Hand-over after the visit to the tank cleaning contractor

They empty oil tanks, sewage pits and culverts with a vacuum truck, and still send men in to hold the hose. They want a tracked hydro-demolition cleaning crawler. It takes the hose's mouth in, loosens the deposit with water jets, sucks it up and washes the walls. We expect to sell 25 a year.

**Getting in.** Entry is by 610 mm round manways; it may come apart with hand tools. It works in culverts 550 mm wide and 1.25 m high, whatever is moving. Their tripod winch allows 300 kg.

**Work.** It drives at 0.6 m/s or more, and goes from the flat onto 20 degree ramps. It drags the hose with up to 1.6 kN and pushes into the deposit with 2 kN. Up to 15 kg of sludge lies on the lip of the mouth, and 50 mm stones must pass.

**Abuse.** It gets winched out with 5 kN, straight back or straight up, sometimes all on one side. A snagged umbilical pulls 2 kN. Someone will step on the edge of the tail: 1 kN.

**Supplies, all from the truck.** A DN150 suction hose with cam-and-groove coupling to A-A-59326. Oil at 150 bar, 30 l/min. Water at 150 bar, 60 l/min for the walls and 30 l/min for the floor. The operator stands outside at hand valves.

**Surroundings.** Grit, oil, sewage and washing water over everything. There may be flammable vapour, so nothing electric goes in and all metal is bonded to earth. Wearing parts are changed on site with hand tools.

**Cost.** Factory cost should stay under EUR 35,000.

**Our side.** We are a small plate and machine shop. At this volume nobody pays for moulds or casting patterns. Our press brake can't reach into a deep, narrow channel.

## Design

## What the tank asks of a 300 kg machine

At the mass limit the weight is 2.94 kN. At 0.7 friction the tracks can push 2.06 kN, so grip limits the pull and the drives must be able to slip the tracks. With 720 mm between the wheel axes and 300 mm between the tracks' centre planes, turning on the spot takes 0.7 × 2.94 × 0.72 / 4 = 0.37 kNm, or 1.2 kN on each track.

The mouth must lie on the floor to suck, yet clear a 20 degree ramp. That decides the layout.

## Choices that set the layout

| Question | Taken | Rejected, and why |
|---|---|---|
| Track | Standard rubber track, 150 wide, 60 pitch, 37 links | Own belt: 50 a year don't pay for a mould |
| Mouth | On a boom that lifts 24 degrees | Fixed to the frame: its sole reaches 712 mm ahead of the idler axis and strikes any ramp |
| Track motors | Bearingless motors plugged into bought wheel drives | Motors with their own shaft and bearings, about 130 long: only 92 lies between motor seat and centre plane. The plug-in motor stands out 88 |
| Track frame | Plate bent once, inner wall welded in | One bent channel, 130 wide and 146 deep: beyond our brake |
| Wall washing | Bought head, turned by its own water | Hydraulic motor: two more oil lines and couplers |

## Pull and speed from 30 l/min

Each motor gets 15 l/min. At 50 cc it turns at 300 rpm, and behind the 5:1 drive the sprocket turns at 60 rpm. Thirteen teeth move 780 mm of track per turn, which gives 0.78 m/s before leakage.

Torque is 50 cc × 150 bar / 2π = 119 Nm, × 5 × 0.8 = 480 Nm. On the 124 mm cord radius that is 3.9 kN per track, three times what turning needs. Counterbalance valves on the motors act as brakes. Orbital motors leak, though, so a crawler left on a ramp creeps towards anyone below it: the drives need spring-applied parking brakes. Only 4 mm is left behind each motor, so the drives must grow outwards for them. At 20 degrees the grip passes on at most 0.7 × 2.94 × cos 20° = 1.93 kN, so each brake must hold at least 0.97 kN × 0.124 m = 0.12 kNm at its sprocket. The brake, its width and the oil that releases it have still to be worked out.

## Track tension, and wheels that live in grit

The recoil spring has 12 mm wire, a 48 mm mean diameter and seven coils, so 273 N/mm. It presses with 4.9 kN as fitted and 10.4 kN after its 20 mm of recoil. A stall in reverse can load the idler with 2 × 3.87 = 7.7 kN and push it back about 10 mm. A stiffer preload would load the bearings all day. But the track then has about 20 mm of slack, and whether it jumps a tooth stays open: a reverse stall has to be tried, and the preload raised if it does.

Each wheel runs in oil on two ball bearings. Lip seals run on hardened rings, behind shields that keep jets off them. The axles have no collar: with the wheel out, the rings slip off and the axle slides out.

## Lifting the mouth and opening it

The 32 mm lift cylinder pushes 804 mm² × 15 MPa = 12.1 kN on a lever of at least 147 mm, or 1.77 kNm; I rate it at 1.55. Boom, hood, mast and hose weigh about 57 kg by estimate. With 15 kg of sludge, and all of it hung at the flap hinge 846 mm out, they need 0.60 kNm. At full lift, hose drag acts up to 0.38 m above the pivot and tries to raise the hood with 0.61 kNm. The rod side can hold it down with 490 mm² × 15 MPa × 0.147 m = 1.08 kNm.

A hand on the wrong valve would bring the raised hood down on whoever fits a sole. So a slotted prop, 98 long, goes round the lift rod, where 100 lies bare at full lift, and holds the boom at 23 degrees. Load and rod side together press on it with 0.60 / 0.147 + 7.35 = 11.4 kN. A screw across its slot keeps it on the rod. As it hangs by that screw, only the slot's two sides surely meet the rod's locknut, and their 66 mm² see 173 MPa, where S355 this thick yields at 345. Until it is on, only the holding valve carries the boom. It is stowed on top of the boom, under one nut.

The sole's nuts are reached through the open mouth, where the flap could shut on a hand or the jets could start. The prop stops neither, so the tilt and water lines are uncoupled at the tail first.

The hood's front is a flap that carries both floor jets. A rocker and link swing it through 96 degrees with an 80 mm stroke, and keep the lever between 34 and 53 mm. Pulling, the 25 mm cylinder gives 5.05 kN × 34 mm = 172 Nm, rated 145. Sludge on the lip needs 15 × 9.81 × 0.12 = 18 Nm, plus the flap itself.

## A low hood that passes stones

The throat is 64 mm high at its lowest, under the roof's doubler. Its section is about 20,000 mm², against 15,400 in the 140 mm bore of the hose's coupler. The hood slides on a U-shaped sole of wear plate, held by four nuts. Bevels under its edges ride over floor seams.

## Washing head under a culvert roof

The head stands on a 108 mm mast. The mast folds 45 degrees forward for transport, on a pivot bolt and an index bolt. One feed block holds both water ports, so no weld is under pressure.

## Pieces and how they are made

At 25 a year nearly everything we make is cut, bent, rolled, welded or machined.

| Pieces | Material | Process, and what it asks |
|---|---|---|
| Frame sides, boom cheeks, lugs, fork | S355 | Laser-cut, welded; frame, boom and lug pin bores reamed in line afterwards |
| Boom prop | S355 | Slot milled in 40 mm square bar |
| Track beams, covers | S235 | Laser-cut; one bend per beam |
| Sprockets, skids | Wear steel 450 HB | Laser-cut flat profiles, few machined faces |
| Hood sole, flap | Wear steel 450 HB | Laser-cut, preheated for welding |
| Rollers, idlers | C45 | Turned; first bearing seat cut with the rim |
| Wheel axles | 42CrMo4 | Turned, ground h6 |
| Seal rings, hinge pins | Stainless 420 | Turned, hardened, ground |
| Recoil springs | Spring steel | Coiled; closed ends ground flat |
| Hood skins, linkage, deck | Stainless 304 | Laser-cut and rolled; deck milled from bar |
| Lip, flange gasket | NBR | Laser-cut from sheet |

Tracks, wheel drives, motors, cylinders, valves, washing head, suction hose and fittings are bought.

## Ten lines in, none of them electric

Four motor lines, two water, two lift and two tilt lines end at couplers in two columns at the tail. Nipples and sockets alternate, so a pair can't be crossed. Water and tilt lines pass a milled deck between the tracks and go on from there to the hood and mast. Three 6 mm² leads bond boom, hood and flap, and the umbilical's earth wire has a stud on the tail wall. Mast, track units, deck and all smaller plates are bolted on, and paint between them could cut them off from earth. So both faces are masked round their bolts before painting, as they are between boom and tube, and greased against rust.

The umbilical's grip loops round the tow bar, so the couplers carry no pull. The bar also holds two swivel eyes. With 5 kN on one eye, 55 mm outside the frame, the 31.75 mm bar sees 275 Nm / 3,100 mm³ = 89 MPa.

## Building it and taking it apart

1. Weld the frames, mask their bolt seats and paint them; build the wheels and fill them with oil.
2. Bolt the prop on the boom. Pin boom and lift cylinder into the centre frame, then lower the deck in with its hoses.
3. Build each track unit whole and bolt it on with four M12, through its access window, and one M16 from outside.
4. Bolt the hood to the tube, pin on flap, linkage and tilt cylinder, and bolt the whole to the boom. Then add mast, washing head and hoses.

A track unit comes off the same way, after the two screws of its motor valve. The boom pin draws out above the track beam.

## Check against the brief

| Target | Verdict |
|---|---|
| 610 manway | Met: chassis with tracks fits a 530 circle; hood, tube and mast unbolt |
| Culvert 550 wide | 456 over the drive hubs, and about 503 with the arch of the left jet hose, while the flap is shut. That leaves 47 for the parking brakes, to be checked once they are chosen. How far the arch swings out as flap and boom move has still to be worked out; if it goes too far, the hose needs another clip |
| Culvert 1.25 m high | Met: 0.93 m with the hood down, 1.09 m at full lift with the nozzles turning |
| 300 kg | About 270 kg, estimated, without parking brakes and ballast; to be weighed, and ballasted no further than the limit |
| 0.6 m/s | Met: 0.78 before leakage, which may take up to 23% |
| 20 degree ramp | Met for driving: the raised hood clears 29 degrees and the tail about 22. Standing there safely is missed until the drives have parking brakes. Full hose drag on the ramp would exceed the grip |
| Hose drag 1.6 kN, push 2 kN | Drives meet both; at 270 kg they need friction of 0.60 and 0.76, to be tested. At 0.7 the push is missed, with 1.85 kN. Bolted ballast up to the 300 kg limit gives 2.06 kN while the boom carries the hood; that is 3% over on a guessed friction, so a pull test must decide. Both at once would exceed the grip: must full drag ever go with the push, or with a ramp? The contractor has to say |
| 15 kg on the lip | Met: 18 Nm of 145 |
| 50 mm stones | Met: 64 in the throat, and about 54 under the jet nozzles with the flap 35 degrees open |
| Winching, 5 kN | Met: eyes rated 750 kg in any direction. With all of it upwards on one eye, the frame's ear on that side carries 8.0 kN, and its neck sees 8.0 kN × 36 mm / 1,530 mm³ = 188 MPa of 355. A bridle clears the couplers only to about 10 degrees aside |
| Umbilical, 2 kN | Met: under 20 MPa in the tow bar |
| Foot on the tail, 1 kN | Arm under the plate: 1 kN × 125 mm / 1,060 mm³ = 118 MPa of 355. The plate itself isn't shown to hold: the stress where it joins its 44 mm wide leg must be worked out with the foot on the front corner, away from the arm, and the leg widened if it is too high. The plate's edge should give 1 to 1.6 mm; to be tested |
| Truck supplies | Met: DN150 coupling; two jets take 15 l/min each and the head 60 |
| Vapour | No electrics; bonding to be measured. The rocker turns on PTFE-lined bushes at both ends and needs an earth lead, which isn't in the model yet |
| Hand tools on site | Met for sole, skids and lip. The tracks, which must come off before a sprocket does, are levered off over idlers that draw back 26 mm; that has to be tried, and the tensioner given more travel if they stick. Fitting a sole puts hands under the raised hood and into its mouth, so the prop goes on the lift rod and the tilt and water lines are uncoupled first. A skid may wear only 2.7 mm before the track's lugs touch the beam |
| EUR 35,000 | Not costed: prices of the bought parts and our own hours must be added up before release. Stock track, bought drives and head, hand valves and tool-free plate work serve it |

The model below still lacks the parking brakes, the rocker's earth lead and a place for the ballast. That place has to be worked out for up to 30 kg, or 3.8 litres of steel, less what the brakes weigh. It must leave the motor valves within reach and the chassis small enough for the manway. I won't release the crawler without all three; only the ballast's weight can wait for the scales.

design.py (build123d, millimetres) builds the pieces and their assembly, and ends with product, the parts list, where each made piece names the folder of its shop programs. Its other words: bodies: what moves as one, the first standing still; joins: how the copies of a body hold; joints: a tree, each at 0 in the pose drawn; stops: copies that meet at the end of a range; loops: pins that close a linkage; couples: gears, screws, belts and cables; rolls: how it runs on the floor; springs: their two ends; order: each copy with the way it comes from, and how far; show: about six seconds of the product at work; along: threaded on before the wire is fixed; yearly: how many are made in a year; spec: the ratings, loads, sizes and flows of such a product; drives: what moves each axis; tools: tool points with their payload; harnesses: wires and cables with their ends, holds and runs, cut to length. Part 1 of 4:

FILE: design.py
"""Tracked hydraulic suction and jetting crawler. x points aft from the sprocket axis; the left side is -y. Points (x, z) lie in the side view."""
import math

from build123d import *


# Plate stock
T2, T3, T5, T6, T8, T10, T13, T16, T19, T32 = 1.9, 3.04, 4.76, 6.35, 7.94, 9.53, 12.7, 15.88, 19.05, 31.75
SIDES = LEFT, RIGHT = -1, 1

# Metric threads: pitch, clearance hole, across flats, bolt head, nut, washer (bore, outside, thickness)
PITCH = {5: 0.8, 6: 1, 8: 1.25, 10: 1.5, 12: 1.75, 16: 2, 20: 2.5, 48: 1.5, 50: 1.5}
TAP_DRILL = {5: 4.2, 6: 5, 8: 6.8, 10: 8.5, 12: 10.2, 16: 14, 20: 17.5}
CLEAR = {5: 5.5, 6: 6.6, 8: 9, 10: 11, 12: 13, 16: 17, 20: 21}
FLATS = {6: 10, 8: 13, 10: 16, 12: 18, 16: 24, 20: 30}
BOLT_HEAD = {6: 4, 8: 5.3, 10: 6.4, 12: 7.5, 16: 10}
NUT = {6: 5.2, 8: 6.8, 10: 8.4, 12: 10.8, 16: 14.8, 20: 18}
THIN_NUT = 10
SLIP = 0.4  # between painted faces of two weldments that slide into each other
BUSH_OVER = 0.05  # a bush's outside over its H7 seat; its bore is drawn as fitted
WASHER = {6: (6.4, 12, 1.6), 8: (8.4, 16, 1.6), 12: (13, 24, 2.5), 16: (17, 30, 3)}
# Pipe threads of the ports, ISO 228
G18, G14, G38, G12, G34 = 9.73, 13.16, 16.66, 20.96, 26.44
PITCH |= {G18: 0.907, G14: 1.337, G38: 1.337, G12: 1.814, G34: 1.814}
TAP_DRILL |= {G18: 8.8, G14: 11.8, G38: 15.5, G12: 19, G34: 24.5}

# Rubber track 150 x 60 x 37
TRACK_Y, TRACK_W, LINK_PITCH, LINKS, TEETH = 150, 150, 60, 37, 13
AXLE_Z, BELT_IN, BELT_OUT, GUIDE_TIP = 145, 110, 130, 83
CORE_R, CORE_D = 114.5, 25  # forged cores between the sprocket holes
WHEELBASE = (LINKS - TEETH) * LINK_PITCH // 2
CORD_R = TEETH * LINK_PITCH / (2 * math.pi)
DRIVE, IDLER = (0, AXLE_Z), (-WHEELBASE, AXLE_Z)
SPROCKET_R, SPROCKET_PCD, SPROCKET_SCREWS = 128, 134, 9

# Track frame
BEAM_W, BEAM_FRONT, BEAM_REAR, BEAM_LOW, BEAM_TOP, BEAM_BEND = 130, -798, -152, 79, 225, 6.5
BEAM_IN = BEAM_W / 2 - T6
BEAM = (BEAM_REAR, BEAM_TOP)
IDLER_SLOT_W, IDLER_SLOT_END = 84, -615
ROLLER_R, ROLLER_W, ROLLER_DISH = 58, 110, 6
ROLLER_WAIST = 22  # it runs 9 over the guide lugs and 10 under the recoil spring, which the flanks pass by 7
ROLLERS = [(x, AXLE_Z - BELT_IN + ROLLER_R) for x in (-498, -222)]
COVER, COVER_L, COVER_H, COVER_SCREW_X = (-502, 166), 186, 84, 80
WINDOW_L, WINDOW_H = 142, 76  # the tensioner's hexagon, its locknut and the mounting screws lie behind it
COVER_SCREWS = [(COVER[0] + s * COVER_SCREW_X, COVER[1] + 2) for s in SIDES]
MOUNT_SCREWS = [(-558 + 29 * k, 192) for k in range(4)]  # a key passes over the spring
PAD_L, PAD_H = 148, 76.2
STUB, STUB_D, STUB_PILOT, STUB_PILOT_L, STUB_THREAD = (-346, 166), 38.1, 30, 6, 32
DRIVE_PCD, DRIVE_SCREWS, DRIVE_SPIGOT, MOTOR_PLATE_R, MOTOR_PLATE_LAP = 168, 6, 140, 99, 110
SKID, SKID_L, SKID_H, SKID_SINK = (-345, BEAM_TOP), 300, 21.7, 12  # it carries the upper run by its steel cores
SKID_SCREWS = (-80, 0, 80)
PIN_WINDOW, KEY_WINDOW = 28, 20  # for the lift cylinder's base pin, and the key of the preload screw

# Wheel hubs, filled with oil: two C3 ball bearings against shoulders, and lip seals on hardened rings behind a labyrinth
ROLLER_BEARING, IDLER_BEARING = (47, 12, 32), (52, 15, 33.6)  # 6005 and 6205: outside, width, inner ring
AXLE_D, AXLE_THREAD, SEAT_UNDER, SHOULDER, END_FLOAT = 25, 22, 0.015, 2.5, 0.1  # the axle is h6, the bearings' seats are M7
SEAL_D, SEAL_W, SHIELD_D, SHIELD_T, SHIELD_GAP = 30, 7, 59, 2.5, 0.5
SEAL_AT, HUB_STACK, AXLE_END = 8, 10.5, 15.5  # from a bearing's outer face to the seal's air side, the hub's face and the axle's end
ROLLER_SPAN, ROLLER_CORE = ROLLER_W / 2 - ROLLER_DISH - HUB_STACK, 28  # half the width over the bearings; the bore under the waist
RING_END = BEAM_IN - 0.25 - ROLLER_SPAN  # the axle bolts draw the beam's open walls in
AXLE_RING, AXLE_CORD, AXLE_GROOVE_W, AXLE_GROOVE_AT = 22, 2, 3, 7.5  # an O-ring under each seal ring
FILL_PLUG_L, FILL_THREAD, FILL_WAY, FILL_WAY_L = 8, 10, 3, 29
IDLER_R, IDLER_W, IDLER_HUB = CORE_R - CORE_D / 2, 22, 70

# Tensioner
FORK_IN, FORK_H, FORK_END, FORK_SINK, RAIL_PLAY = 45, 56, -584, 27, 1.2
IDLER_SPAN, FORK_SCREW_L = FORK_IN - RING_END, 35
RAIL_FRONT, RAIL_L = -786, 176
TENSION_Z, TENSION_ROD, RECOIL = 155, 100, 20  # the spring guide turns on the screw, and sets the idler from 26 back to 12 forward
CROSSHEAD = (FORK_END - T19, TENSION_Z)
SPRING_WALL = (-384, TENSION_Z)
# The spring presses with 4.9 kN, twice the crawler's weight, so only a stone or a stall moves it; at the stop 10.4 kN, a static 735 MPa of the 860 that EN 13906-1 allows
# Its ends are closed and ground, so it is solid at 108: 18 are left at the stop, where the standard asks for 10.4
SPRING_D, SPRING_WIRE, SPRING_L, SPRING_FREE, SPRING_COILS, SPRING_SEAT = 60, 12, 146, 164, 7, 6
SPRING_GROUND = 0.2  # the last pass of the wheel on each end
SPRING = (SPRING_WALL[0] - SPRING_L, TENSION_Z)
GUIDE_D, GUIDE_L, GUIDE_HEAD, GUIDE_THREAD, STEM_D, STEM_THREAD = 34, 66, 18, 64, 20, 36
STEM_HOLE, STOP_LIP, STOP_BORE, STOP_PILOT, STOP_PILOT_L = 20.5, 10, 25, 31, 11
STOP_L, STEM_END = SPRING_L - GUIDE_L - RECOIL, GUIDE_L + RECOIL + STOP_LIP

# Track drive; its z runs outward from the middle of the track
HUB_D, HUB_END, HUB_FLANGE = 115, 78, 12
DRIVE_FLANGE, MOTOR_SEAT = 17, -58
MOTOR_PILOT, MOTOR_BOLTS, MOTOR_FLANGE, SPOOL_END = 82, 108, 12, 48
MOTOR_R, MOTOR_L = 44, 88  # the motor is built in, without bearings or a shaft of its own, and its spool valve runs in the spindle
MODULE, SUN, PLANET, RING = 1.25, 18, 27, 72
PLANET_R = MODULE * (SUN + PLANET) / 2
GEARS_AT, GEARS_W, CARRIER_AT, HUB_COVER_AT = 35, 25, 61, 69
TAPER_AT, TAPER_W, FACE_SEAL_AT = (-33, 16), 21.75, -37.5  # outer faces of the two 30210 bearings
VALVE_L, VALVE_Y, VALVE_PORT_Z, VALVE_SCREW_Y = 40, 24.5, 17, 11
VALVE_SINK = 10  # the screws' heads lie below the port face, out of a spanner's way

# Centre frame
FRAME_OUT = TRACK_Y - BEAM_W / 2 - T32
FRAME_IN = FRAME_OUT - T8
BLOCK_HALF = FRAME_IN - 0.2  # the deck slips between the welded sides
FRAME_FRONT, FRAME_LOW, FRAME_TOP = -640, 72, 265
# The frame's sides end in ears for the tow bar. Its two swivel eyes stand behind the tracks and outboard of the couplers, so a bridle leads clear aft or straight up
EAR, EAR_R, EAR_NECK, TOW_BAR_D, TOW_BAR_L, TOW_THREAD, EYE_SHANK = (180, 90), 24, 34, 31.75, 160, 24, 18
BULKHEAD, BULKHEAD_H = (78, 184), 123
TAIL_WALL, TAIL_WALL_H = (128, FRAME_LOW + 4), 102
FLOOR = (FRAME_FRONT + 6, TAIL_WALL[1])
FLOOR_L, DRAIN_PITCH = TAIL_WALL[0] - FLOOR[0], 160
TIE_Y, TIE_HOLE_Y, TIE_HOLE = 18, 29, 10  # the tilt hoses are tied down beside the middle drain
# The ten couplers stand in two columns, so that a hand takes each from the side; their rows by height
PORT_Y, MOTOR_ROWS, WATER_ROW, LIFT_ROW, TILT_ROW = 26, (288, 247), 205, 162, 126
BULKHEAD_ROWS, TAIL_ROWS = [*((G38, z) for z in MOTOR_ROWS), (G12, WATER_ROW)], [(G14, LIFT_ROW), (G14, TILT_ROW)]
PORT_HOLE, PORT_GROOVE, PORT_PLAY, PORT_NUT = {G14: 14, G38: 17.5, G12: 22}, 4, 0.6, 7
POCKET_L, POCKET_R = 86, 8.5
DECK, DECK_L, DECK_T, DECK_SCREW_DROP, DECK_WAY = (-474, 270), 127, 30, 16, 5
DECK_SCREWS = [(DECK[0] + x, DECK[1] - DECK_SCREW_DROP) for x in (10, DECK_L - 10)]
DECK_WATER, DECK_TILT = [(-383, -27), (-410, 27)], [(-448, s * 15) for s in SIDES]  # (x, y)
CHECK_H, CHECK_SCREW_X, CHECK_RING, CHECK_CORD, CHECK_RECESS = 40, 14, 8, 1.5, 1.2
ELBOW_DROPS, ELBOW_OUT, ELBOW_TOE = (22, 53), 24, 13
TAIL, TAIL_L, TAIL_LIP, TAIL_DROOP, TAIL_TIP_Y, TAIL_LEG_W, TAIL_LEG_H = (0, 305), 94, 42, 16, 198, 44, 67
ARM_REACH, ARM_H, ARM_TIP_H = 175, 20, 16
TAIL_SCREWS = [(TAIL[0] + x, 251) for x in (10, 34)]
GUARD_PIN, GUARD_W, GUARD_SLEEVE = (109, 318), 56.5, 19.05

# Boom
BOOM_PIVOT, BOOM_PIN, BOOM_BOSS, BOOM_BUSH, BOOM_BOSS_L = (-520, 240), 20, 34.925, 24, 86  # the pin draws out over the track beam, between two guide lugs
BOOM_IN = 30
BOOM_NOSE, BOOM_BROW, BOOM_CREST, BOOM_HEEL = (-968, 212), (-925, 215), (-625, 300), (-543, 268)
BOOM_CREST_R, BOOM_RECESS, BOOM_EYE_R = 120, 4, 28
NOSE_HOLES, NOSE_HOLE = [(x, 146) for x in (-945, -903)], 4
HITCH_BOLTS, HITCH_LOCK, HITCH_SPARE = [(-895, 190), (-895, 94)], (-946, 104), (-946, 190)
LIFT_BASE, LIFT_EYE = (-593, 104), (-834, 211)
BRACKET_OUT = BOOM_IN - SLIP
# The prop goes round the lift rod at full lift, where 100 lies bare between barrel and locknut; it is stowed on the boom's top
PROP_W, PROP_L, PROP_SLOT, PROP_WEB, PROP_AT, PROP_SCREW = 40, 98, 21, 6.5, 212, (37, 32)

# Cylinders: bore, rod, tube, barrel's end, closed length, stroke, widths of the base eye and the rod eye
EYE_PIN, EYE_D = 16, 28
LIFT = dict(bore=32, rod=20, tube=42, end=205, closed=258, stroke=70, base_w=89.5, eye_w=59)
TILT = dict(bore=25, rod=14, tube=35, end=208, closed=277, stroke=80, base_w=50, eye_w=43)
TILT_PORT_X, TILT_PORT_Z, TILT_ELBOW = (36, 158), 27, (15, 12)
LIFT_PORT = (48, 13, 33)  # on the holding valve
RESTRICTOR_H, ORIFICE = 18, 0.55  # one in each lift port: 1.5 l/min, or 12 degrees a second

# Suction tube; its z runs up the bore from the flange and its x to the underside
TUBE_FOOT, TUBE_SLOPE, TUBE_D, TUBE_WALL, TUBE_L = (-1105, 176), 46, 152.4, 3, 234
TUBE_SLIP = TUBE_D + 0.3
FLANGE_D, FLANGE_PCD, FLANGE_BOLTS, GASKET_FREE, GASKET_T = 198, 178, 8, 2, 1.6
GUSSET_W, TUBE_GUSSET_H, HOOD_GUSSET_H = 20, 50, 28
SOCKET_D, SOCKET_WALL, SOCKET_L = 165.1, 6.35, 14
PLUG_D, PLUG_AT, PLUG_END, SHANK_D = 176, 293, 388, 148  # cam-and-groove coupling DN150, A-A-59326
CAM_AT, CAM_Y, CAM_R, CAM_W, CAM_THROW, CAM_SHUT = 335, 99.5, 12, 16, 4.5, 143  # the shut lobe's angle from the outward radius
CAM_GROOVE_R, CAM_TOUCH, CAM_OPEN = 14, 134, 168  # the cam bears on the groove's far flank, 9 degrees past centre
COUPLER_SEAL, COUPLER_SQUEEZE = (179.4, 152.4, 6.35), 1
CUFF_AT, CUFF_L, CUFF_T, FERRULE_T, FERRULE_LIP = 482, 52, 2, 1.5, 8
BARBS, BARB_H, BARB_PITCH = 4, 0.8, 10
HOSE_WALL, HOSE_RIB, HOSE_PITCH = 1.5, 9, 22
HOSE_RUN = [(275, 31), (800, 49), 426]  # bends (radius, angle) and a straight

# Mast; its z runs up from the pivot
MAST_PIVOT, MAST_LEAN, MAST_H, MAST_W, MAST_INDEX, MAST_FOLD, INDEX_BOLT_L = (-1026, 486), 2, 108, 44, 34, 45, 100
LUG_IN = 25.5
LUG_OUT = LUG_IN + T10
MAST_IN = LUG_OUT + SLIP
MAST_DOWEL, MAST_DOWEL_Z, MAST_SCREW_HOLE, MAST_SCREW_DEPTH = 10, MAST_H - 14, 6.2, 22
STOP_PIN, STOP_PIN_SEAT, STOP_PIN_L = 10, 9.97, 90  # it catches the right cheek, upright and folded, while the index bolt goes in
TOE_REACH, TOE_W = 40, 13
FEED_D, FEED_L, FEED_PORT_Z, FEED_TURN, FEED_BORE = 50, 76, 52, -123, 12
FEED_SPIGOT, FEED_TOP, FEED_FLAT, FEED_SLIP = 40, T13 + 5, 20, 0.3
WASHER_AT, WASHER_TURN, WASHER_HUB_Z, NOZZLE_AT, NOZZLE_TURN = 157, 230, 189, 52, 49
BEVEL_MODULE, BEVEL_FIXED, BEVEL_HUB = 2, 20, 21
WORM_Z, WORM_Y, SPUR_X, SPUR_Z, MAGNETS_Z = 89, 8.5, 10, 104, (60, 69, 117, 126)
TEE, TEE_Y, TEE_SLOPE, TEE_ARMS = (-1092, 431), 64, 18, (24, 46, 24)

# Hood
HOOD_T, COLLAR_END, MITRE, ROLL_FLAT = T5, -38, (-1278, 103.5), 5
NECK_GAP, FUNNEL_GAP, ROOF_GAP, WING_GAP = 0.9, 1.1, 0.35, 1.4  # square-cut edges meet at their inner corners and leave a V for the seam
FUNNEL_FLARE, FUNNEL_CORNER, FUNNEL_SHIFT = 32, (46, 40), 3
ROOF_SLOPE, ROOF_RUN = 5, [86, (61, 30), ROLL_FLAT, (205, 36)]
# The hood slides on a U-shaped sole of wear plate, bolted under its two feet. Sole and floor shut it at the sides and behind, so it draws through the mouth.
SOLE_LOW, SOLE_AHEAD, SOLE_BEHIND, SOLE_LEAD, SOLE_ANGLE = 1, 7, 30, 4, 30  # its cross bar about the heel, and its lead-in
HOOD_HEEL, HOOD_RISE = (-1355, SOLE_LOW + T6), 13
ROOF_RIM, FUNNEL_RIM = 1.3, 2  # from the skins' middle down to the corners that they stand on
HOOD_FLOOR = [(0, 196), (81, 189), (168, 145), (240, 75), (257, 50), (263, 25)]  # its edge, up the slope from the heel
FOOT_TOP, FOOT_TIP, FOOT_STEP, FOOT_OUT, FOOT_IN = HOOD_HEEL[1] + T3, -1432, -1375, 206, 158
FOOT_THROAT = [(-1404, FOOT_IN), (-1418, 179)]  # it passes behind the lip's end
SOLE_STUDS = [(x, 170) for x in (-1394, -1370)]
AIR_NOTCH, AIR_NOTCH_L = (-1395, 186), 20  # in foot and sole behind each wing; it runs in under the roof's edge
MOUTH, MOUTH_LEAN, FLAP_GAP = (-1421.5, 4), 20, 2
FLAP_W, FLAP_LOW, FLAP_TOP, FLAP_RUN = 380, 6, 97, [86, (62, 33), (230, 29)]
LIP_T, LIP_SQUEEZE, LIP_W, LIP_H, LIP_STUDS = 4, 0.6, 350, 22, [(y, 14) for y in (-150, -50, 50, 150)]
FLAP_BAR_AT, FLAP_BAR_W, FLAP_BAR_H = 27, 310, 25
FLAP_RIB_AT, FLAP_RIB_H = 72, 16
DOUBLER_AT, DOUBLER_L, DOUBLER_W = 56, 92, 156  # its middle ahead of the mitre
JETS, JET_D, JET_CAP, JET_BASE, JET_L, JET_SCREW_R, JET_FOOT = [(s * 90, 48) for s in SIDES], 70, 56, 24, 42, 28, 10
WING_Y, WING_BEND, WING_FRONT, WING_TOP, WING_ANGLE = 203, -1412, -1492, 69, 48
GUARD_BAR, GUARD_TIP_Y, GUARD_ROOT_Y = 14, 138, (149.2, 147.4)  # the root is cut to the roof and welded on

# Hood linkage
TILT_BASE, TILT_EYE, ROCKER_PIVOT, FLAP_PIVOT, FLAP_PIN = (-1088, 368), (-1373, 153), (-1305, 126), (-1356, 111), (-1409, 103)
ROCKER_IN, LINK_IN, ARM_IN, HOOD_RAIL_IN = 22, 28.8, 35.6, 42.4
HINGE_PIN, HINGE_BOSS, HINGE_BUSH, HINGE_BUSH_L = 12, 19.05, 14, 15
EYE_BUSH, PLATE_BUSH_L = 18, 6
ROCKER_ARCH = 9
PIN_PLAY = 0.08

# Pins: diameter, grip, cross hole, the hole's distance from the grip
PINS = {
    "boom": (BOOM_PIN, 2 * FRAME_OUT, 5, 5),
    "lift base": (EYE_PIN, 2 * FRAME_OUT, 5, 5),
    "lift rod": (EYE_PIN, 2 * (BOOM_IN + T10), 5, 5),
    "tilt": (EYE_PIN, 2 * (LINK_IN + T6), 5, 5),
    "hinge": (HINGE_PIN, 2 * (HOOD_RAIL_IN + T6), 3.2, 2),
    "link": (HINGE_PIN, 2 * (ARM_IN + T6), 3.2, 2),
}

# Hose ends by thread: stud (ISO 1179), across flats, ferrule's diameter and length, length from the seat, bore
HOSE_ENDS = {G18: (8, 14, 11.5, 26, 52, 4), G14: (12, 17, 16, 28, 50, 6), G38: (12, 22, 19, 26, 50, 8), G12: (14, 27, 26, 50, 82, 8)}
BULKHEAD_ENDS = {G14: (G18, 40), G38: (G38, 48), G12: (G12, 64)}  # the hose end whose ferrule they share, and their length from the seat
SWEEP_AT, SWEEP_R, SWEEP_ANGLE, SWEEP_OUT = 28, 16, 135, 30
HEAD_STUD = 16
RISER_H, QUICK_H = 18, 56
COUPLER_D = {G14: (11.6, 24), G38: (16.1, 28), G12: (19.7, 32)}  # nipple and sleeve of the flat-face couplers ISO 16028, sizes 5, 6.3 and 10
# Swivel adapters, from a hose end's 60 degree cone (ISO 8434-6) to a stud with a shoulder: across flats, the cone's mouth, and the bonded seal (outside, bore, thickness)
ADAPTERS = {G14: (19, 10.4, (20.57, 13.74, 2.03)), G38: (22, 14, (23.8, 17.28, 2.03)), G12: (27, 17.5, (28.58, 21.54, 2.49))}
ADAPTER_L, ADAPTER_THREAD = 15, 10  # from the cone's mouth to the shoulder, and back to the nut's face
SHORT_STUD, LONG_STUD, STUD_HOLE = 12, 16, 8  # the hole clears a weld stud's flange


# ---------------------------------------------------------------- places

def sin(degrees):
    return math.sin(math.radians(degrees))


def cos(degrees):
    return math.cos(math.radians(degrees))


def tan(degrees):
    return math.tan(math.radians(degrees))


def heading(a, b):
    return math.degrees(math.atan2(b[1] - a[1], b[0] - a[0]))


def turned(point, degrees):
    return point[0] * cos(degrees) - point[1] * sin(degrees), point[0] * sin(degrees) + point[1] * cos(degrees)


def side(point, y=0):
    """A place at a point of the side view."""
    return Location((point[0], y, point[1]))


def across(point, y, way):
    """The same with z across the machine, toward way."""
    return side(point, y) * Rot(-90 * way, 0, 0)


def along(point, y=0, way=1):
    """The same with z aft, or forward."""
    return side(point, y) * Rot(0, 90 * way, 0)


def aimed(a, b):
    """A place at a whose x points forward to b, with z on top."""
    return side(a) * Rot(0, 180 - heading(a, b), 0) * Rot(0, 0, 180)


def seen(place, x, z):
    """Where a point of a tilted place lies in the side view."""
    p = (place * Pos(x, 0, z)).position
    return p.X, p.Z


def roof_top(x):
    return MITRE[1] + HOOD_T / 2 / cos(ROOF_SLOPE) + (x - MITRE[0]) * tan(ROOF_SLOPE)


FLIP = Rot(180, 0, 0)
TUBE = side(TUBE_FOOT) * Rot(0, 90 - TUBE_SLOPE, 0)
MAST = side(MAST_PIVOT) * Rot(0, MAST_LEAN, 0)
MOUTH_FACE = side(MOUTH) * Rot(0, MOUTH_LEAN - 90, 0)
FLAP = MOUTH_FACE * Pos(0, 0, FLAP_GAP) * Rot(0, 0, -90)
UPWARD = Plane(origin=(0, 0, 0), x_dir=(0, 0, 1), z_dir=(0, -1, 0))  # for lines that set off up z and bend toward x
UP = (Align.CENTER, Align.CENTER, Align.MIN)
DOWN = (Align.CENTER, Align.CENTER, Align.MAX)


# ---------------------------------------------------------------- sketches and features

def outline(corners, holes=(), origin=(0, 0)):
    """A sketch through corners (x, y) or (x, y, radius), with holes (point, diameter), drawn about origin."""
    points = [(c[0] - origin[0], c[1] - origin[1]) for c in corners]
    clockwise = sum(a[0] * b[1] - a[1] * b[0] for a, b in zip(points, points[1:] + points[:1])) < 0
    with BuildSketch() as sketch:
        Polygon(*(points[::-1] if clockwise else points), align=None)
        for point, corner in zip(points, corners):
            if len(corner) > 2:
                fillet(sketch.vertices().sort_by_distance((*point, 0))[0], corner[2])
        for (x, y), d in holes:
            with Locations((x - origin[0], y - origin[1])):
                Circle(d / 2, mode=Mode.SUBTRACT)
    return sketch.sketch


def half_section(*corners):
    """Half the section (r, z) of a round piece."""
    return Plane.XZ * outline(corners)


def both_ways(*corners):
    """Corners (r, z) and their mirror image below z = 0."""
    return [*corners, *[(c[0], -c[1], *c[2:]) for c in corners[::-1]]]


def hexagon(flats):
    with BuildSketch() as sketch:
        RegularPolygon(flats / 2, 6, major_radius=False)
    return sketch.sketch


def lever(length, r0, r1):
    """Two round ends joined by their tangents."""
    lean = math.degrees(math.asin((r0 - r1) / length))
    with BuildSketch() as sketch:
        with BuildLine():
            a = CenterArc((0, 0), r0, 90 - lean, 180 + 2 * lean)
            b = CenterArc((length, 0), r1, lean - 90, 180 - 2 * lean)
            Line(a @ 1, b @ 0)
            Line(b @ 1, a @ 0)
        make_face()
    return sketch.sketch


def rolled(start, run, grow=0):
    """A line that sets off along x and goes through straights and clockwise bends (radius, angle); grow moves it outward."""
    at, way = Vector(start[0], start[1] + grow), Vector(1, 0)
    with BuildLine() as line:
        for step in run:
            edge = JernArc(at, way, step[0] + grow, -step[1]) if isinstance(step, tuple) else Line(at, at + way * step)
            at, way = edge @ 1, edge % 1
    return line.wire()


def arch(run, grow=0):
    """A flat crown with the same rolled flank on either side."""
    flank = rolled((run[0], 0), run[1:], grow)
    return Wire([*flank.mirror(Plane.YZ).edges(), Edge.make_line((-run[0], grow), (run[0], grow)), *flank.edges()])


def gear(teeth, module, backlash, addendum=1, dedendum=1.25):
    """A spur gear of 20 degrees pressure angle with a tooth on x."""
    r = module * teeth / 2
    base, tip, root = r * cos(20), r + addendum * module, r - dedendum * module
    involute = lambda radius: math.tan(a := math.acos(min(base / radius, 1))) - a
    half = lambda radius: math.degrees((math.pi * module / 2 - backlash) / (2 * r) + involute(r) - involute(radius))
    point = lambda radius, k, s: (radius * cos(360 * k / teeth + s * half(radius)), radius * sin(360 * k / teeth + s * half(radius)))
    with BuildSketch() as sketch:
        with BuildLine():
            for k in range(teeth):
                for s in SIDES:
                    ThreePointArc(point(root, k, s), point(r, k, s), point(tip, k, s))
                Line(point(tip, k, -1), point(tip, k, 1))
                Line(point(root, k, 1), point(root, k + 1, -1))
        make_face()
    return sketch.sketch


def drilled_depth(d, depth):
    return depth + math.ceil(3 * PITCH[d])


def tapped_hole(d, depth):
    """A blind tapped hole down from z = 0, with its tap drill's point."""
    r, end = TAP_DRILL[d] / 2, drilled_depth(d, depth)
    with BuildPart() as hole:
        revolve(half_section((0, 0), (d / 2, 0), (d / 2, -depth), (r, -depth), (r, -end), (0, -end - r / tan(59))), Axis.Z)
    return hole.part


def port_depth(thread):
    """How deep a port is tapped for its hose end."""
    return HOSE_ENDS[thread][0] + 3


def hex_head(flats, height):
    with BuildPart() as head:
        extrude(hexagon(flats), height)
        r, c = flats / 2 - 0.1, 0.06 * flats
        revolve(half_section((0, 0), (r, 0), (0.6 * flats, c), (0.6 * flats, height - c), (r, height), (0, height)), Axis.Z, mode=Mode.INTERSECT)
    return head.part


# ---------------------------------------------------------------- track frames

def beam_flank(top, holes):
    corners = [(BEAM_REAR, BEAM_LOW), (BEAM_REAR, top), (BEAM_FRONT + 22, top), (BEAM_FRONT + 22, BEAM_TOP - 14), (BEAM_FRONT, BEAM_TOP - 38, 4),
               (BEAM_FRONT, BEAM_LOW + 18, 4), (BEAM_FRONT + 22, BEAM_LOW, 4)]
    return Plane.XZ * outline(corners, [*holes, *[(p, CLEAR[12]) for p in ROLLERS]], BEAM)


def track_beam():
    """The top and the outer wall of the left beam."""
    w, h = BEAM_W / 2, BEAM_TOP - BEAM_LOW
    with BuildPart() as beam:
        extrude(Plane.YZ * outline([(w, 0), (-w, 0, BEAM_BEND + T6), (-w, -h), (-BEAM_IN, -h), (-BEAM_IN, -T6, BEAM_BEND), (w, -T6)]), BEAM_FRONT - BEAM_REAR)
        extrude(beam_flank(BEAM_TOP, [(STUB, CLEAR[16]), *[(p, 6) for p in COVER_SCREWS]]), BEAM_W, both=True, mode=Mode.INTERSECT)
        with BuildSketch():  # the idler and the guide lugs come up through the top
            with Locations((BEAM_FRONT - BEAM_REAR, 0)):
                RectangleRounded(2 * (IDLER_SLOT_END - BEAM_FRONT), IDLER_SLOT_W, 10)
            with Locations(*[(SKID[0] + x - BEAM[0], 0) for x in SKID_SCREWS]):
                Circle(6 / 2)
        extrude(amount=-T6, mode=Mode.SUBTRACT)
        with BuildSketch(Plane.XZ):
            with Locations((COVER[0] - BEAM[0], COVER[1] - BEAM[1])):
                RectangleRounded(WINDOW_L, WINDOW_H, 8)
        extrude(amount=BEAM_W, mode=Mode.SUBTRACT)
    return beam.part


def make_beam_inner_wall():  # welded in, as the channel is too deep for the brake
    with BuildPart() as wall:
        extrude(beam_flank(BEAM_TOP - T6, [(STUB, STUB_D + 1), (LIFT_BASE, PIN_WINDOW), *[(p, CLEAR[12]) for p in MOUNT_SCREWS]]), T6 / 2, both=True)
    return wall.part


def make_left_track_beam():
    return track_beam()


def make_right_track_beam():
    with BuildPart() as beam:
        mirror(track_beam(), Plane.XZ)
    return beam.part


def make_motor_plate():
    lap, r = BEAM_REAR - MOTOR_PLATE_LAP, MOTOR_PLATE_R
    with BuildPart() as plate:
        with BuildSketch(Plane.XZ):
            Circle(r)
            add(outline([(0, -r + 4), (0, r - 4), (BEAM_REAR, 62, 40), (lap, 62, 10), (lap, -28, 10), (BEAM_REAR - 44, -28, 10), (BEAM_REAR - 30, -58, 10)]))
            Circle(DRIVE_SPIGOT / 2, mode=Mode.SUBTRACT)
            with PolarLocations(DRIVE_PCD / 2, DRIVE_SCREWS):
                Circle(10 / 2, mode=Mode.SUBTRACT)
        extrude(amount=T13 / 2, both=True)
    return plate.part


def make_beam_end():
    w, h = BEAM_W / 2 - 2, BEAM_TOP - BEAM_LOW
    with BuildPart() as plate:
        extrude(Plane.YZ * outline([(-w, -h, 3), (w, -h, 3), (w, -2, 11), (-w, -2, 11)], [((0, TENSION_Z - BEAM_TOP), KEY_WINDOW)]), T6)
    return plate.part


def make_spring_wall():
    w, top, low = BEAM_IN - 0.1, BEAM_TOP - T6 - 0.1 - TENSION_Z, -SPRING_D / 2 - 5
    with BuildPart() as plate:
        extrude(Plane.YZ * outline([(-w, low), (w, low), (w, top - 8), (w - 8, top), (8 - w, top), (-w, top - 8)], [((0, 0), STOP_PILOT + 0.3)]), T16)
    return plate.part


def make_track_skid():
    x = SKID_L / 2
    with BuildPart() as skid:
        extrude(Plane.XZ * outline([(-x, 0), (x, 0), (x, 10), (x - 45, SKID_H, 60), (45 - x, SKID_H, 60), (-x, 10)]), T19 / 2, both=True)
        with Locations(*[(x, 0, SKID_H) for x in SKID_SCREWS]):
            CounterBoreHole(CLEAR[6] / 2, CLEAR[10] / 2, SKID_SINK)
    return skid.part


def make_guide_rail():
    with BuildPart() as rail:
        Box(RAIL_L, T13, T13, align=(Align.MIN, Align.CENTER, Align.CENTER))
    return rail.part


def make_access_cover():
    with BuildPart() as cover:
        with BuildSketch(Plane.XZ):
            RectangleRounded(COVER_L, COVER_H, 3)
            with Locations(*[(x - COVER[0], z - COVER[1]) for x, z in COVER_SCREWS]):
                Circle(CLEAR[6] / 2, mode=Mode.SUBTRACT)
        extrude(amount=T2 / 2, both=True)
    return cover.part


def hub_bore(span, bearing):
    """The bore of a wheel from a bearing's shoulder out to the recess for the seal ring's shield."""
    d, width, _ = bearing
    r, floor, recess = (d - SEAT_UNDER) / 2, span + SEAL_AT, SHIELD_D / 2 + SHIELD_GAP
    return [(d / 2 - SHOULDER, span - width), (r, span - width), (r, floor - 0.5), (r + 0.5, floor), (recess, floor), (recess, span + HUB_STACK)]


def roller_bore():
    """It steps down to the core 1 behind the shoulder, clear of the cage."""
    bore = hub_bore(ROLLER_SPAN, ROLLER_BEARING)
    r, z = bore[0]
    return [(ROLLER_CORE / 2, z - 1), (r, z - 1), *bore]


ROLLER_FILL, IDLER_FILL = along((ROLLER_WAIST, 0)), side((IDLER_HUB / 2 + 7, IDLER_W / 2 + 5)) * Rot(0, 45, 0)


def roller_rim():
    """From the dish over the tread down to the waist, which clears the guide lugs."""
    w = ROLLER_W / 2
    return [(ROLLER_R - 8, w - ROLLER_DISH), (ROLLER_R - 6, w), (ROLLER_R - 1, w), (ROLLER_R, w - 1), (ROLLER_R, 40), (ROLLER_WAIST, 20)]


def make_roller():
    with BuildPart() as roller:
        revolve(half_section(*both_ways(*roller_bore(), *roller_rim())), Axis.Z)
        with Locations(ROLLER_FILL):
            add(tapped_hole(G18, FILL_THREAD), mode=Mode.SUBTRACT)
    return roller.part


def idler_flank():
    face, r, w = IDLER_SPAN + HUB_STACK, IDLER_HUB / 2, IDLER_W / 2
    return [(r - 1, face), (r, face - 1), (r, w + 12), (r + 12, w), (IDLER_R - 3, w), (IDLER_R, w - 2)]


def make_idler():
    with BuildPart() as idler:
        revolve(half_section(*both_ways(*hub_bore(IDLER_SPAN, IDLER_BEARING), *idler_flank())), Axis.Z)
        with Locations(IDLER_FILL):
            add(tapped_hole(G18, FILL_THREAD), mode=Mode.SUBTRACT)
            Hole(FILL_WAY / 2, FILL_WAY_L)
    return idler.part


def axle_half(span):
    """From the O-ring's groove to the lead-in."""
    r, core, groove, end = AXLE_D / 2, AXLE_RING / 2, span + AXLE_GROOVE_AT - AXLE_GROOVE_W / 2, span + AXLE_END
    return [(r, groove), (core, groove), (core, groove + AXLE_GROOVE_W), (r, groove + AXLE_GROOVE_W), (r, end - 2), (r - 0.8, end)]


def wheel_axle(span):  # it has no collar, and slides out through the bearings
    half = span + AXLE_END
    with BuildPart() as axle:
        revolve(half_section(*both_ways(*axle_half(span), (0, half))), Axis.Z)
        with Locations(Pos(0, 0, half), FLIP * Pos(0, 0, half)):
            add(tapped_hole(12, AXLE_THREAD), mode=Mode.SUBTRACT)
    return axle.part


def make_roller_axle():
    return wheel_axle(ROLLER_SPAN)


def make_idler_axle():
    return wheel_axle(IDLER_SPAN)


SEAL_RING_BORE, SEAL_RING_LEAD, SEAL_RING_BOSS, QUENCH_R = AXLE_D + 0.03, 0.6, 34, 0.5


def seal_ring_profile():
    """From the lip's lead-in over the shield to the boss; z = 0 is the bearing's outer face."""
    r, rim, boss, shield = SEAL_D / 2, SHIELD_D / 2, SEAL_RING_BOSS / 2, SEAL_AT + SHIELD_GAP
    return [(r - 0.8, END_FLOAT), (r, 2), (r, shield, QUENCH_R), (rim, shield), (rim, shield + SHIELD_T), (boss, shield + SHIELD_T, QUENCH_R), (boss, RING_END)]


def make_seal_ring():
    """A cap that the wheel's bolt clamps on the axle's end, and that slips off by hand. Its shield keeps grit and water jets off the lip"""
    bore, hole = SEAL_RING_BORE / 2, CLEAR[12] / 2
    with BuildPart() as ring:
        revolve(half_section((bore + SEAL_RING_LEAD, END_FLOAT), *seal_ring_profile(), (hole, RING_END), (hole, AXLE_END), (bore, AXLE_END, QUENCH_R), (bore, 2)), Axis.Z)
    return ring.part


def make_fork_leg():
    end, h = FORK_END - IDLER[0], FORK_H / 2
    with BuildPart() as leg:
        extrude(outline([(-h, -h, 8), (end, -h, 3), (end, h, 3), (-h, h, 8)]), T13)
        with Locations((0, 0, T13)):
            CounterSinkHole(CLEAR[12] / 2, FORK_SINK / 2, counter_sink_angle=90)
    return leg.part


def make_fork_crosshead():
    low = AXLE_Z - FORK_H / 2 - TENSION_Z
    with BuildPart() as head:
        extrude(Plane.YZ * outline([(-FORK_IN, low), (FORK_IN, low), (FORK_IN, low + FORK_H), (20, 28, 10), (-20, 28, 10), (-FORK_IN, low + FORK_H)], [((0, 0), 20)]), T19)
    return head.part


def spring_guide_profile():
    """From the spring's seat over the shoulder that ends the recoil to the tip of the stem."""
    r, stem = GUIDE_D / 2, STEM_D / 2
    return [(SPRING_D / 2 - 1, 0), (r, 0), (r, GUIDE_L - 1), (r - 1, GUIDE_L), (stem, GUIDE_L), (stem, STEM_END - 1), (stem - 1, STEM_END)]


def make_spring_guide():
    seat = SPRING_D / 2 - 1
    with BuildPart() as guide:
        revolve(half_section((0, -SPRING_SEAT), (seat, -SPRING_SEAT), *spring_guide_profile(), (0, STEM_END)), Axis.Z)
        extrude(hexagon(FLATS[20]), -GUIDE_HEAD)
        with Locations(Pos(0, 0, -GUIDE_HEAD) * FLIP):
            add(tapped_hole(20, GUIDE_THREAD), mode=Mode.SUBTRACT)
        with Locations((0, 0, STEM_END)):
            add(tapped_hole(12, STEM_THREAD), mode=Mode.SUBTRACT)
    return guide.part


def recoil_stop_profile():
    """From the pilot to the nose."""
    r, pilot = GUIDE_D / 2, STOP_PILOT / 2
    return [(pilot - 0.5, STOP_PILOT_L), (pilot, STOP_PILOT_L - 0.5), (pilot, 0), (r, 0), (r, 1 - STOP_L), (r - 1, -STOP_L)]


def make_recoil_stop():  # the guide's stem is captive behind its lip, which keeps the spring preloaded
    with BuildPart() as stop:
        revolve(half_section((0, STOP_PILOT_L), *recoil_stop_profile(), (0, -STOP_L)), Axis.Z)
        with Locations((0, 0, STOP_PILOT_L)):
            CounterBoreHole(STEM_HOLE / 2, STOP_BORE / 2, STOP_PILOT_L + STOP_L - STOP_LIP)
    return stop.part


def make_recoil_spring():  # the coil's envelope
    with BuildPart() as coil:
        with Locations((0, 0, SPRING_GROUND)):
            add(sleeve(SPRING_D, SPRING_D - 2 * SPRING_WIRE, SPRING_L))
    return coil.part


SPROCKET_HOLES = PolarLocations(SPROCKET_PCD / 2, SPROCKET_SCREWS, 180).locations


def make_sprocket():
    r, flare = CORE_D / 2 + 0.5, 35
    with BuildPart() as sprocket:
        with BuildSketch(mode=Mode.PRIVATE) as gullet:
            with BuildLine():
                seat = CenterArc((0, 0), r, 90 + flare, 180 - 2 * flare)
                a = PolarLine(seat @ 0, 30, flare)
                b = PolarLine(seat @ 1, 30, -flare)
                Line(a @ 1, b @ 1)
            make_face()
        with BuildSketch():
            Circle(SPROCKET_R)
            with PolarLocations(CORE_R + 0.4, TEETH, 90):
                add(gullet.sketch, mode=Mode.SUBTRACT)
            Circle(HUB_D / 2, mode=Mode.SUBTRACT)
            with Locations(*SPROCKET_HOLES):
                Circle(CLEAR[10] / 2, mode=Mode.SUBTRACT)
        extrude(amount=T19 / 2, both=True)
    return sprocket.part


def link_place(s):
    """The place s along the track's cord from under the sprocket, on the line between the wheels' axes, with z outward."""
    turn = math.pi * CORD_R
    rear, front = min(s, turn), min(max(s - turn - WHEELBASE, 0), turn)
    x = -min(max(s - turn, 0), WHEELBASE) + max(s - 2 * turn - WHEELBASE, 0)
    return Pos(x, 0, 0) * Rot(0, 180 - math.degrees((rear + front) / CORD_R), 0)


def track_lug(foot, top):
    """A lug between two rectangles (radius, length, from y, to y)."""
    with BuildPart() as lug:
        for r, length, y0, y1 in (foot, top):
            with BuildSketch(Plane.XY.offset(r)):
                with Locations((0, (y0 + y1) / 2)):
                    Rectangle(length, y1 - y0)
        loft(ruled=True)
    return lug.part


def make_rubber_track():
    w = TRACK_W / 2
    band = Plane.YZ * outline([(-w, BELT_OUT), (-w, BELT_IN + 6), (17 - w, BELT_IN), (w - 17, BELT_IN), (w, BELT_IN + 6), (w, BELT_OUT)])
    tread = track_lug((BELT_OUT - 3, 52, 13, w - 0.5), (AXLE_Z, 24, 18, w - 6))
    guide = track_lug((BELT_IN + 2, 29, 13, 39), (GUIDE_TIP, 13, 13, 22))
    holes, cores = ([link_place((k + shift) * LINK_PITCH) for k in range(LINKS)] for shift in (0, 0.5))
    with BuildPart() as track:
        with BuildPart(mode=Mode.PRIVATE) as half:
            extrude(band, -WHEELBASE)
            revolve(band, Axis.Y, 180)
        with Locations(Pos(), Pos(-WHEELBASE, 0, 0) * Rot(0, 180, 0)):
            add(half.part)
        with Locations(*[place * Pos(0, 0, CORE_R) for place in holes]):
            Box(32, 24, 40, mode=Mode.SUBTRACT)
        with Locations(*holes, *[place * Rot(0, 0, 180) for place in cores]):
            add(tread)
        with Locations(*[place * Rot(0, 0, turn) for place in cores for turn in (0, 180)]):
            add(guide)
        with Locations(*[place * Pos(0, 0, CORE_R) * Rot(90, 0, 0) * Rot(0, 0, 90) for place in cores]):
            Cylinder(CORE_D / 2, 30)
    return track.part


# ---------------------------------------------------------------- track drive with its motor, bought; only the hub and its cover show

MOTOR_HOLES = PolarLocations(MOTOR_BOLTS / 2, 4, 45).locations


def make_drive_spindle():
    back = -BEAM_W / 2
    with BuildPart() as spindle:
        revolve(half_section((17, MOTOR_SEAT + 7), (MOTOR_PILOT / 2 + 0.03, MOTOR_SEAT + 7), (MOTOR_PILOT / 2 + 0.03, MOTOR_SEAT), (66, MOTOR_SEAT), (66, back - 6),
                             (DRIVE_SPIGOT / 2 - 1, back - 6), (DRIVE_SPIGOT / 2 - 0.05, back - 5), (DRIVE_SPIGOT / 2 - 0.05, back), (94, back), (94, back + DRIVE_FLANGE),
                             (66, back + DRIVE_FLANGE), (64, -42), (31, -42), (31, TAPER_AT[0]), (25, TAPER_AT[0]), (25, 24), (17, 24)), Axis.Z)
        extrude(Plane.XY.offset(24) * gear(22, 2, 0.1, 0.5, 0.6), 8)  # spline for the ring gear
        Hole(17)
        with PolarLocations(DRIVE_PCD / 2, DRIVE_SCREWS):
            Hole(CLEAR[10] / 2)
        with Locations(*MOTOR_HOLES):
            Hole(10 / 2)
    return spindle.part


def make_drive_hub():
    r, seat = HUB_D / 2 - 0.05, -T19 / 2
    cups = TAPER_AT[0] + TAPER_W, TAPER_AT[1] - TAPER_W
    with BuildPart() as hub:
        revolve(half_section((46, -41), (r, -41), (r, seat - HUB_FLANGE), (75, seat - HUB_FLANGE), (75, seat), (r, seat), (r, HUB_END - 1.5), (r - 1.5, HUB_END), (53, HUB_END),
                             (53, CARRIER_AT), (52, CARRIER_AT), (52, 20), (45, 20), (45, cups[1]), (41, cups[1]), (41, cups[0]), (45, cups[0]), (45, -33), (46, -33)), Axis.Z)
        with Locations(*SPROCKET_HOLES):
            Hole(10 / 2)
    return hub.part


OIL_PLUGS = [(38 * cos(a), 38 * sin(a)) for a in (28, -92)]


def make_hub_cover():
    with BuildPart() as cover:
        revolve(half_section((0, HUB_COVER_AT), (53, HUB_COVER_AT), (53, 71), (51, 71), (51, 74.4), (53, 74.4), (53, HUB_END - 1), (52, HUB_END), (0, HUB_END)), Axis.Z)
        with Locations(*[(*p, HUB_END) for p in OIL_PLUGS]):
            CounterBoreHole(G38 / 2, 11.5, 3)
    return cover.part


def make_oil_plug():
    with BuildPart() as plug:
        revolve(half_section((0, -9), (G38 / 2, -9), (G38 / 2, -3), (10.5, -3), (10.5, -0.5), (0, -0.5)), Axis.Z)
        extrude(hexagon(8), -6, mode=Mode.SUBTRACT)
    return plug.part


def make_cover_seal():
    with BuildPart() as ring:
        with BuildSketch(Plane.XZ):
            with Locations((52, 72.7)):
                SlotOverall(2.9, 2, rotation=90)
        revolve(axis=Axis.Z)
    return ring.part


def make_taper_bearing_cone():
    with BuildPart() as cone:
        revolve(half_section((25, 0), (35, 0), (35, 2.5), (33.5, 3), (30, 19), (30, 20), (25, 20)), Axis.Z)
        with PolarLocations(35.2, 19):
            with Locations(Pos(0, 0, 12) * Rot(0, -14, 0)):
                Cone(4.2, 3.8, 13)
    return cone.part


def make_taper_bearing_cup():
    with BuildPart() as cup:
        revolve(half_section((41.5, 4.75), (45, 4.75), (45, TAPER_W), (36.7, TAPER_W)), Axis.Z)
    return cup.part


def make_face_seal():
    with BuildPart() as ring:
        revolve(half_section((38, 0.02), (45, 0.02), (45, 1.5), (45.95, 2), (45.95, 4.5), (40, 4.5)), Axis.Z)
    return ring.part


def make_hub_locknut():
    with BuildPart() as nut:
        add(sleeve(70, 50, 8))
        with PolarLocations(35, 4):
            Box(5, 6, 20, mode=Mode.SUBTRACT)
    return nut.part


def make_ring_gear():
    with BuildPart() as ring:
        with Locations((0, 0, 24)):
            Cylinder(51, GEARS_AT + GEARS_W - 24, align=UP)
        extrude(Plane.XY.offset(24) * gear(22, 2, 0, 0.6, 0.5), 10, mode=Mode.SUBTRACT)
        extrude(Plane.XY.offset(GEARS_AT - 1) * gear(RING, MODULE, -0.15, 1.25, 0.8), GEARS_W + 1, mode=Mode.SUBTRACT)
    return ring.part


def make_planet_gear():
    with BuildPart() as planet:
        extrude(gear(PLANET, MODULE, 0.15), GEARS_W)
        Hole(8.03)
    return planet.part


def make_planet_carrier():
    with BuildPart() as carrier:
        with Locations((0, 0, CARRIER_AT)):
            Cylinder(53, HUB_COVER_AT - CARRIER_AT, align=UP)
            with PolarLocations(PLANET_R, 3):
                Cylinder(8, CARRIER_AT - GEARS_AT, align=DOWN)
                Cylinder(12, 0.8, align=DOWN)
        with Locations(*OIL_PLUGS):
            Hole(3)
    return carrier.part


def make_sun_shaft():
    start = MOTOR_SEAT + SPOOL_END
    with BuildPart() as sun:
        with Locations((0, 0, start)):
            Cylinder(9, GEARS_AT - start, align=UP)
        extrude(Plane.XY.offset(start) * gear(14, MODULE, 0.1, 0.5, 0.6), -18)  # spline
        extrude(Plane.XY.offset(GEARS_AT) * gear(SUN, MODULE, 0.15), GEARS_W + 0.5)
    return sun.part


MOTOR_PORT_FACE = Pos(-MOTOR_R, 0, VALVE_Y - TRACK_Y - MOTOR_SEAT) * Rot(0, -90, 0)


def make_motor_body():
    with BuildPart() as body:
        Cylinder(MOTOR_BOLTS / 2 + 10, MOTOR_FLANGE, align=DOWN)
        revolve(half_section((0, 6), (MOTOR_PILOT / 2 - 1, 6), (MOTOR_PILOT / 2, 5), (MOTOR_PILOT / 2, -30), (MOTOR_R - 1, -34), (MOTOR_R - 1, 2 - MOTOR_L), (MOTOR_R - 3, -MOTOR_L), (0, -MOTOR_L)), Axis.Z)
        with Locations(MOTOR_PORT_FACE):
            Box(36, 46, 14, align=DOWN)
            with GridLocations(2 * VALVE_SCREW_Y, 1, 2, 1):
                Cylinder(8 / 2, 12, align=DOWN, mode=Mode.SUBTRACT)
            with GridLocations(1, 2 * VALVE_PORT_Z, 1, 2):
                Cylinder(4, 30, align=DOWN, mode=Mode.SUBTRACT)
        revolve(half_section((0, 6), (17, 6), (17, -60), (30, -60), (30, -74), (0, -74)), Axis.Z, mode=Mode.SUBTRACT)
        with Locations(*MOTOR_HOLES):
            Hole(CLEAR[10] / 2)
    return body.part


def make_motor_shaft():  # spool valve, cardan shaft and rotor; the orbit is left out
    with BuildPart() as shaft:
        revolve(half_section((0, -62), (10, -62), (10, -12), (16.97, -12), (16.97, SPOOL_END), (0, SPOOL_END)), Axis.Z)
        extrude(Plane.XY.offset(SPOOL_END) * gear(14, MODULE, 0, 0.6, 0.5), -18, mode=Mode.SUBTRACT)
        extrude(Plane.XY.offset(-73.9) * gear(6, 8, 0, 0.5, 0.4), 13.8)
    return shaft.part


def make_counterbalance_valve():
    with BuildPart() as valve:
        Box(38, 62, VALVE_L, align=UP)
        with Locations(*[Pos(0, 31 * s, VALVE_L / 2) * Rot(-90 * s, 0, 0) for s in SIDES]):
            add(hex_head(19, 9))  # cartridges
        with Locations((0, 0, VALVE_L)):
            with GridLocations(2 * VALVE_SCREW_Y, 1, 2, 1):
                CounterBoreHole(CLEAR[8] / 2, 7, VALVE_SINK)
            with GridLocations(1, 2 * VALVE_PORT_Z, 1, 2):
                CounterBoreHole(4, G38 / 2, 13)
    return valve.part


# ---------------------------------------------------------------- centre frame

def make_frame_side():
    wall, bulkhead, neck, step, (x, z), r = TAIL_WALL[0] + T16, BULKHEAD[0] + T16, FRAME_LOW + EAR_NECK, TAIL_WALL[1] + TAIL_WALL_H, EAR, EAR_R
    ear = [(wall, FRAME_LOW, 20), (x - 8, z - r, 20), (x + r, z - r, r - 1), (x + r, z + r, r - 1), (x - 8, z + r, 20), (x - r, neck, 10), (wall, neck, 8)]
    corners = [(FRAME_FRONT, FRAME_LOW, 6), *ear, (wall, step), (bulkhead, step, 5), (bulkhead, FRAME_TOP), (BOOM_PIVOT[0] - 24, FRAME_TOP, 30), (FRAME_FRONT, 125, 30)]
    holes = [(DRIVE, 104), (BOOM_PIVOT, BOOM_PIN), (LIFT_BASE, EYE_PIN), (STUB, STUB_PILOT + 0.3), (EAR, TOW_BAR_D + 0.3), *[(p, CLEAR[8]) for p in DECK_SCREWS], *[(p, CLEAR[6]) for p in TAIL_SCREWS]]
    with BuildPart() as plate:
        extrude(Plane.XZ * outline(corners, holes, DRIVE), T8 / 2, both=True)
    return plate.part


def make_tow_bar():
    with BuildPart() as bar:
        Cylinder(TOW_BAR_D / 2, TOW_BAR_L)
        with Locations(Pos(0, 0, TOW_BAR_L / 2), FLIP * Pos(0, 0, TOW_BAR_L / 2)):
            add(tapped_hole(12, TOW_THREAD), mode=Mode.SUBTRACT)
    return bar.part

def make_frame_floor():
    with BuildPart() as plate:
        with BuildSketch():
            with Locations((FLOOR_L / 2, 0)):
                Rectangle(FLOOR_L, 2 * FRAME_IN)
                with GridLocations(DRAIN_PITCH, 1, 5, 1):
                    SlotOverall(70, 24, mode=Mode.SUBTRACT)  # drains
                with GridLocations(1, 2 * TIE_HOLE_Y, 1, 2):
                    Circle(TIE_HOLE / 2, mode=Mode.SUBTRACT)
        extrude(amount=T10)
    return plate.part


def port_groove(thread):
    """Its width; it holds the hexagons of two hose ends, so that their nuts and couplers are tightened from outside."""
    return HOSE_ENDS[thread][1] + PORT_PLAY


def port_plate(foot, height, rows, arm=()):
    """A wall between the frame's sides, with two bulkhead hose ends in each row. Between its arms, the groove is a closed pocket."""
    ports = [((s * PORT_Y, z), PORT_HOLE[thread]) for thread, z in rows for s in SIDES]
    edge = [(FRAME_IN, foot), *arm, (FRAME_IN, foot + height)]
    with BuildPart() as plate:
        extrude(Plane.YZ * outline([*edge, *[(-y, *rest) for y, *rest in edge[::-1]]], ports, (0, foot)), T16)
        with BuildSketch(Plane.YZ):
            for thread, z in rows:
                with Locations((0, z - foot)):
                    if z > FRAME_TOP:
                        RectangleRounded(POCKET_L, port_groove(thread), POCKET_R)
                    else:
                        Rectangle(2 * FRAME_OUT, port_groove(thread))
        extrude(amount=PORT_GROOVE, mode=Mode.SUBTRACT)
    return plate.part


def make_tail_wall():
    return port_plate(TAIL_WALL[1], TAIL_WALL_H, TAIL_ROWS)


def make_bulkhead():
    top = TAIL[1] - T6
    arm = [(FRAME_IN, FRAME_TOP), (FRAME_OUT, FRAME_TOP), (FRAME_OUT + 14, top - ARM_H, 15), (ARM_REACH - 60, top - ARM_H), (ARM_REACH, top - ARM_TIP_H, 8), (ARM_REACH, top), (FRAME_IN, top, 5)]
    return port_plate(BULKHEAD[1], BULKHEAD_H, BULKHEAD_ROWS, arm)


def make_mounting_pad():
    with BuildPart() as pad:
        with BuildSketch(Plane.XZ):
            Rectangle(PAD_L, PAD_H)
            with Locations(*[(x - COVER[0], z - COVER[1]) for x, z in MOUNT_SCREWS]):
                Circle(12 / 2, mode=Mode.SUBTRACT)
        extrude(amount=T32 / 2, both=True)
    return pad.part


STUB_L = TRACK_Y + BEAM_IN - FRAME_OUT


def make_stub_axle():  # carries a track beam
    with BuildPart() as stub:
        revolve(half_section((0, -STUB_PILOT_L), (STUB_PILOT / 2 - 1, -STUB_PILOT_L), (STUB_PILOT / 2, 1 - STUB_PILOT_L), (STUB_PILOT / 2, 0), (STUB_D / 2, 0),
                             (STUB_D / 2, STUB_L - 2), (STUB_D / 2 - 2, STUB_L), (0, STUB_L)), Axis.Z)
        with Locations((0, 0, STUB_L)):
            add(tapped_hole(16, STUB_THREAD), mode=Mode.SUBTRACT)
    return stub.part


BLOCK_THREAD = 14
CHECK_SCREWS = [(DECK_TILT[0][0] + s * CHECK_SCREW_X, 0) for s in SIDES]


def make_deck():
    """Both faces are milled, as the seats of its ISO 1179 ports and of the check valve's O-rings."""
    with BuildPart() as block:
        with BuildSketch():
            Rectangle(DECK_L, 2 * BLOCK_HALF, align=(Align.MIN, Align.CENTER))
            for d, ports in ((G12, DECK_WATER), (DECK_WAY, DECK_TILT), (CLEAR[6], CHECK_SCREWS)):
                with Locations(*[(x - DECK[0], y) for x, y in ports]):
                    Circle(d / 2, mode=Mode.SUBTRACT)
        extrude(amount=-DECK_T)
        with Locations(*[(x - DECK[0], y) for x, y in DECK_TILT]):
            add(tapped_hole(G14, port_depth(G14)), mode=Mode.SUBTRACT)
        with Locations(*[across((x - DECK[0], -DECK_SCREW_DROP), s * BLOCK_HALF, s) for x, _ in DECK_SCREWS for s in SIDES]):
            add(tapped_hole(8, BLOCK_THREAD), mode=Mode.SUBTRACT)
    return block.part


def tail_plate():
    """The right one: it keeps the suction hose off the track, and rests on the bulkhead's arm. The origin is on the leg's outer face."""
    r, reach, notch = 11, TAIL_TIP_Y - FRAME_IN, 20
    with BuildPart() as plate:
        with BuildSketch(Plane.XZ.offset(-notch)):
            with BuildLine():
                top, under = (rolled((0, -T6), [TAIL_L, (r, TAIL_DROOP), TAIL_LIP], grow) for grow in (T6, 0))
                add([top, under])
                Line(top @ 0, under @ 0)
                Line(top @ 1, under @ 1)
            make_face()
        extrude(amount=reach - notch, dir=(0, 1, 0))
        extrude(Plane.YZ * outline([(notch, 0), (-T6, 0, r + T6), (-T6, -TAIL_LEG_H), (0, -TAIL_LEG_H), (0, -T6, r), (notch, -T6)]), TAIL_LEG_W)
        with Locations(*[across((x - TAIL[0], z - TAIL[1]), 0, 1) for x, z in TAIL_SCREWS]):
            Hole(6 / 2)
    return plate.part


def make_right_tail_plate():
    return tail_plate()


def make_left_tail_plate():
    with BuildPart() as plate:
        mirror(tail_plate(), Plane.XZ)
    return plate.part


def make_guard_lug():
    back = BULKHEAD[0] + T16 - GUARD_PIN[0]
    with BuildPart() as lug:
        extrude(Plane.XZ * outline([(back, -45), (back + 8, -45), (12, -12, 10), (12, 12, 11), (back, 12, 11)], [((0, 0), CLEAR[10])]), T13 / 2, both=True)
    return lug.part


def make_guard_sleeve():
    return sleeve(GUARD_SLEEVE, CLEAR[10], GUARD_W)


def make_coupler_guard():
    r = GUARD_SLEEVE / 2
    with BuildPart() as guard:
        with BuildSketch(UPWARD):
            with BuildLine():
                outer, inner = (rolled((-14, r), [14, (r, 90), 24, (r, 28), 16], grow) for grow in (T3, 0))
                add([outer, inner])
                Line(outer @ 0, inner @ 0)
                Line(outer @ 1, inner @ 1)
            make_face()
        extrude(amount=GUARD_W / 2 - 0.5, both=True)
    return guard.part
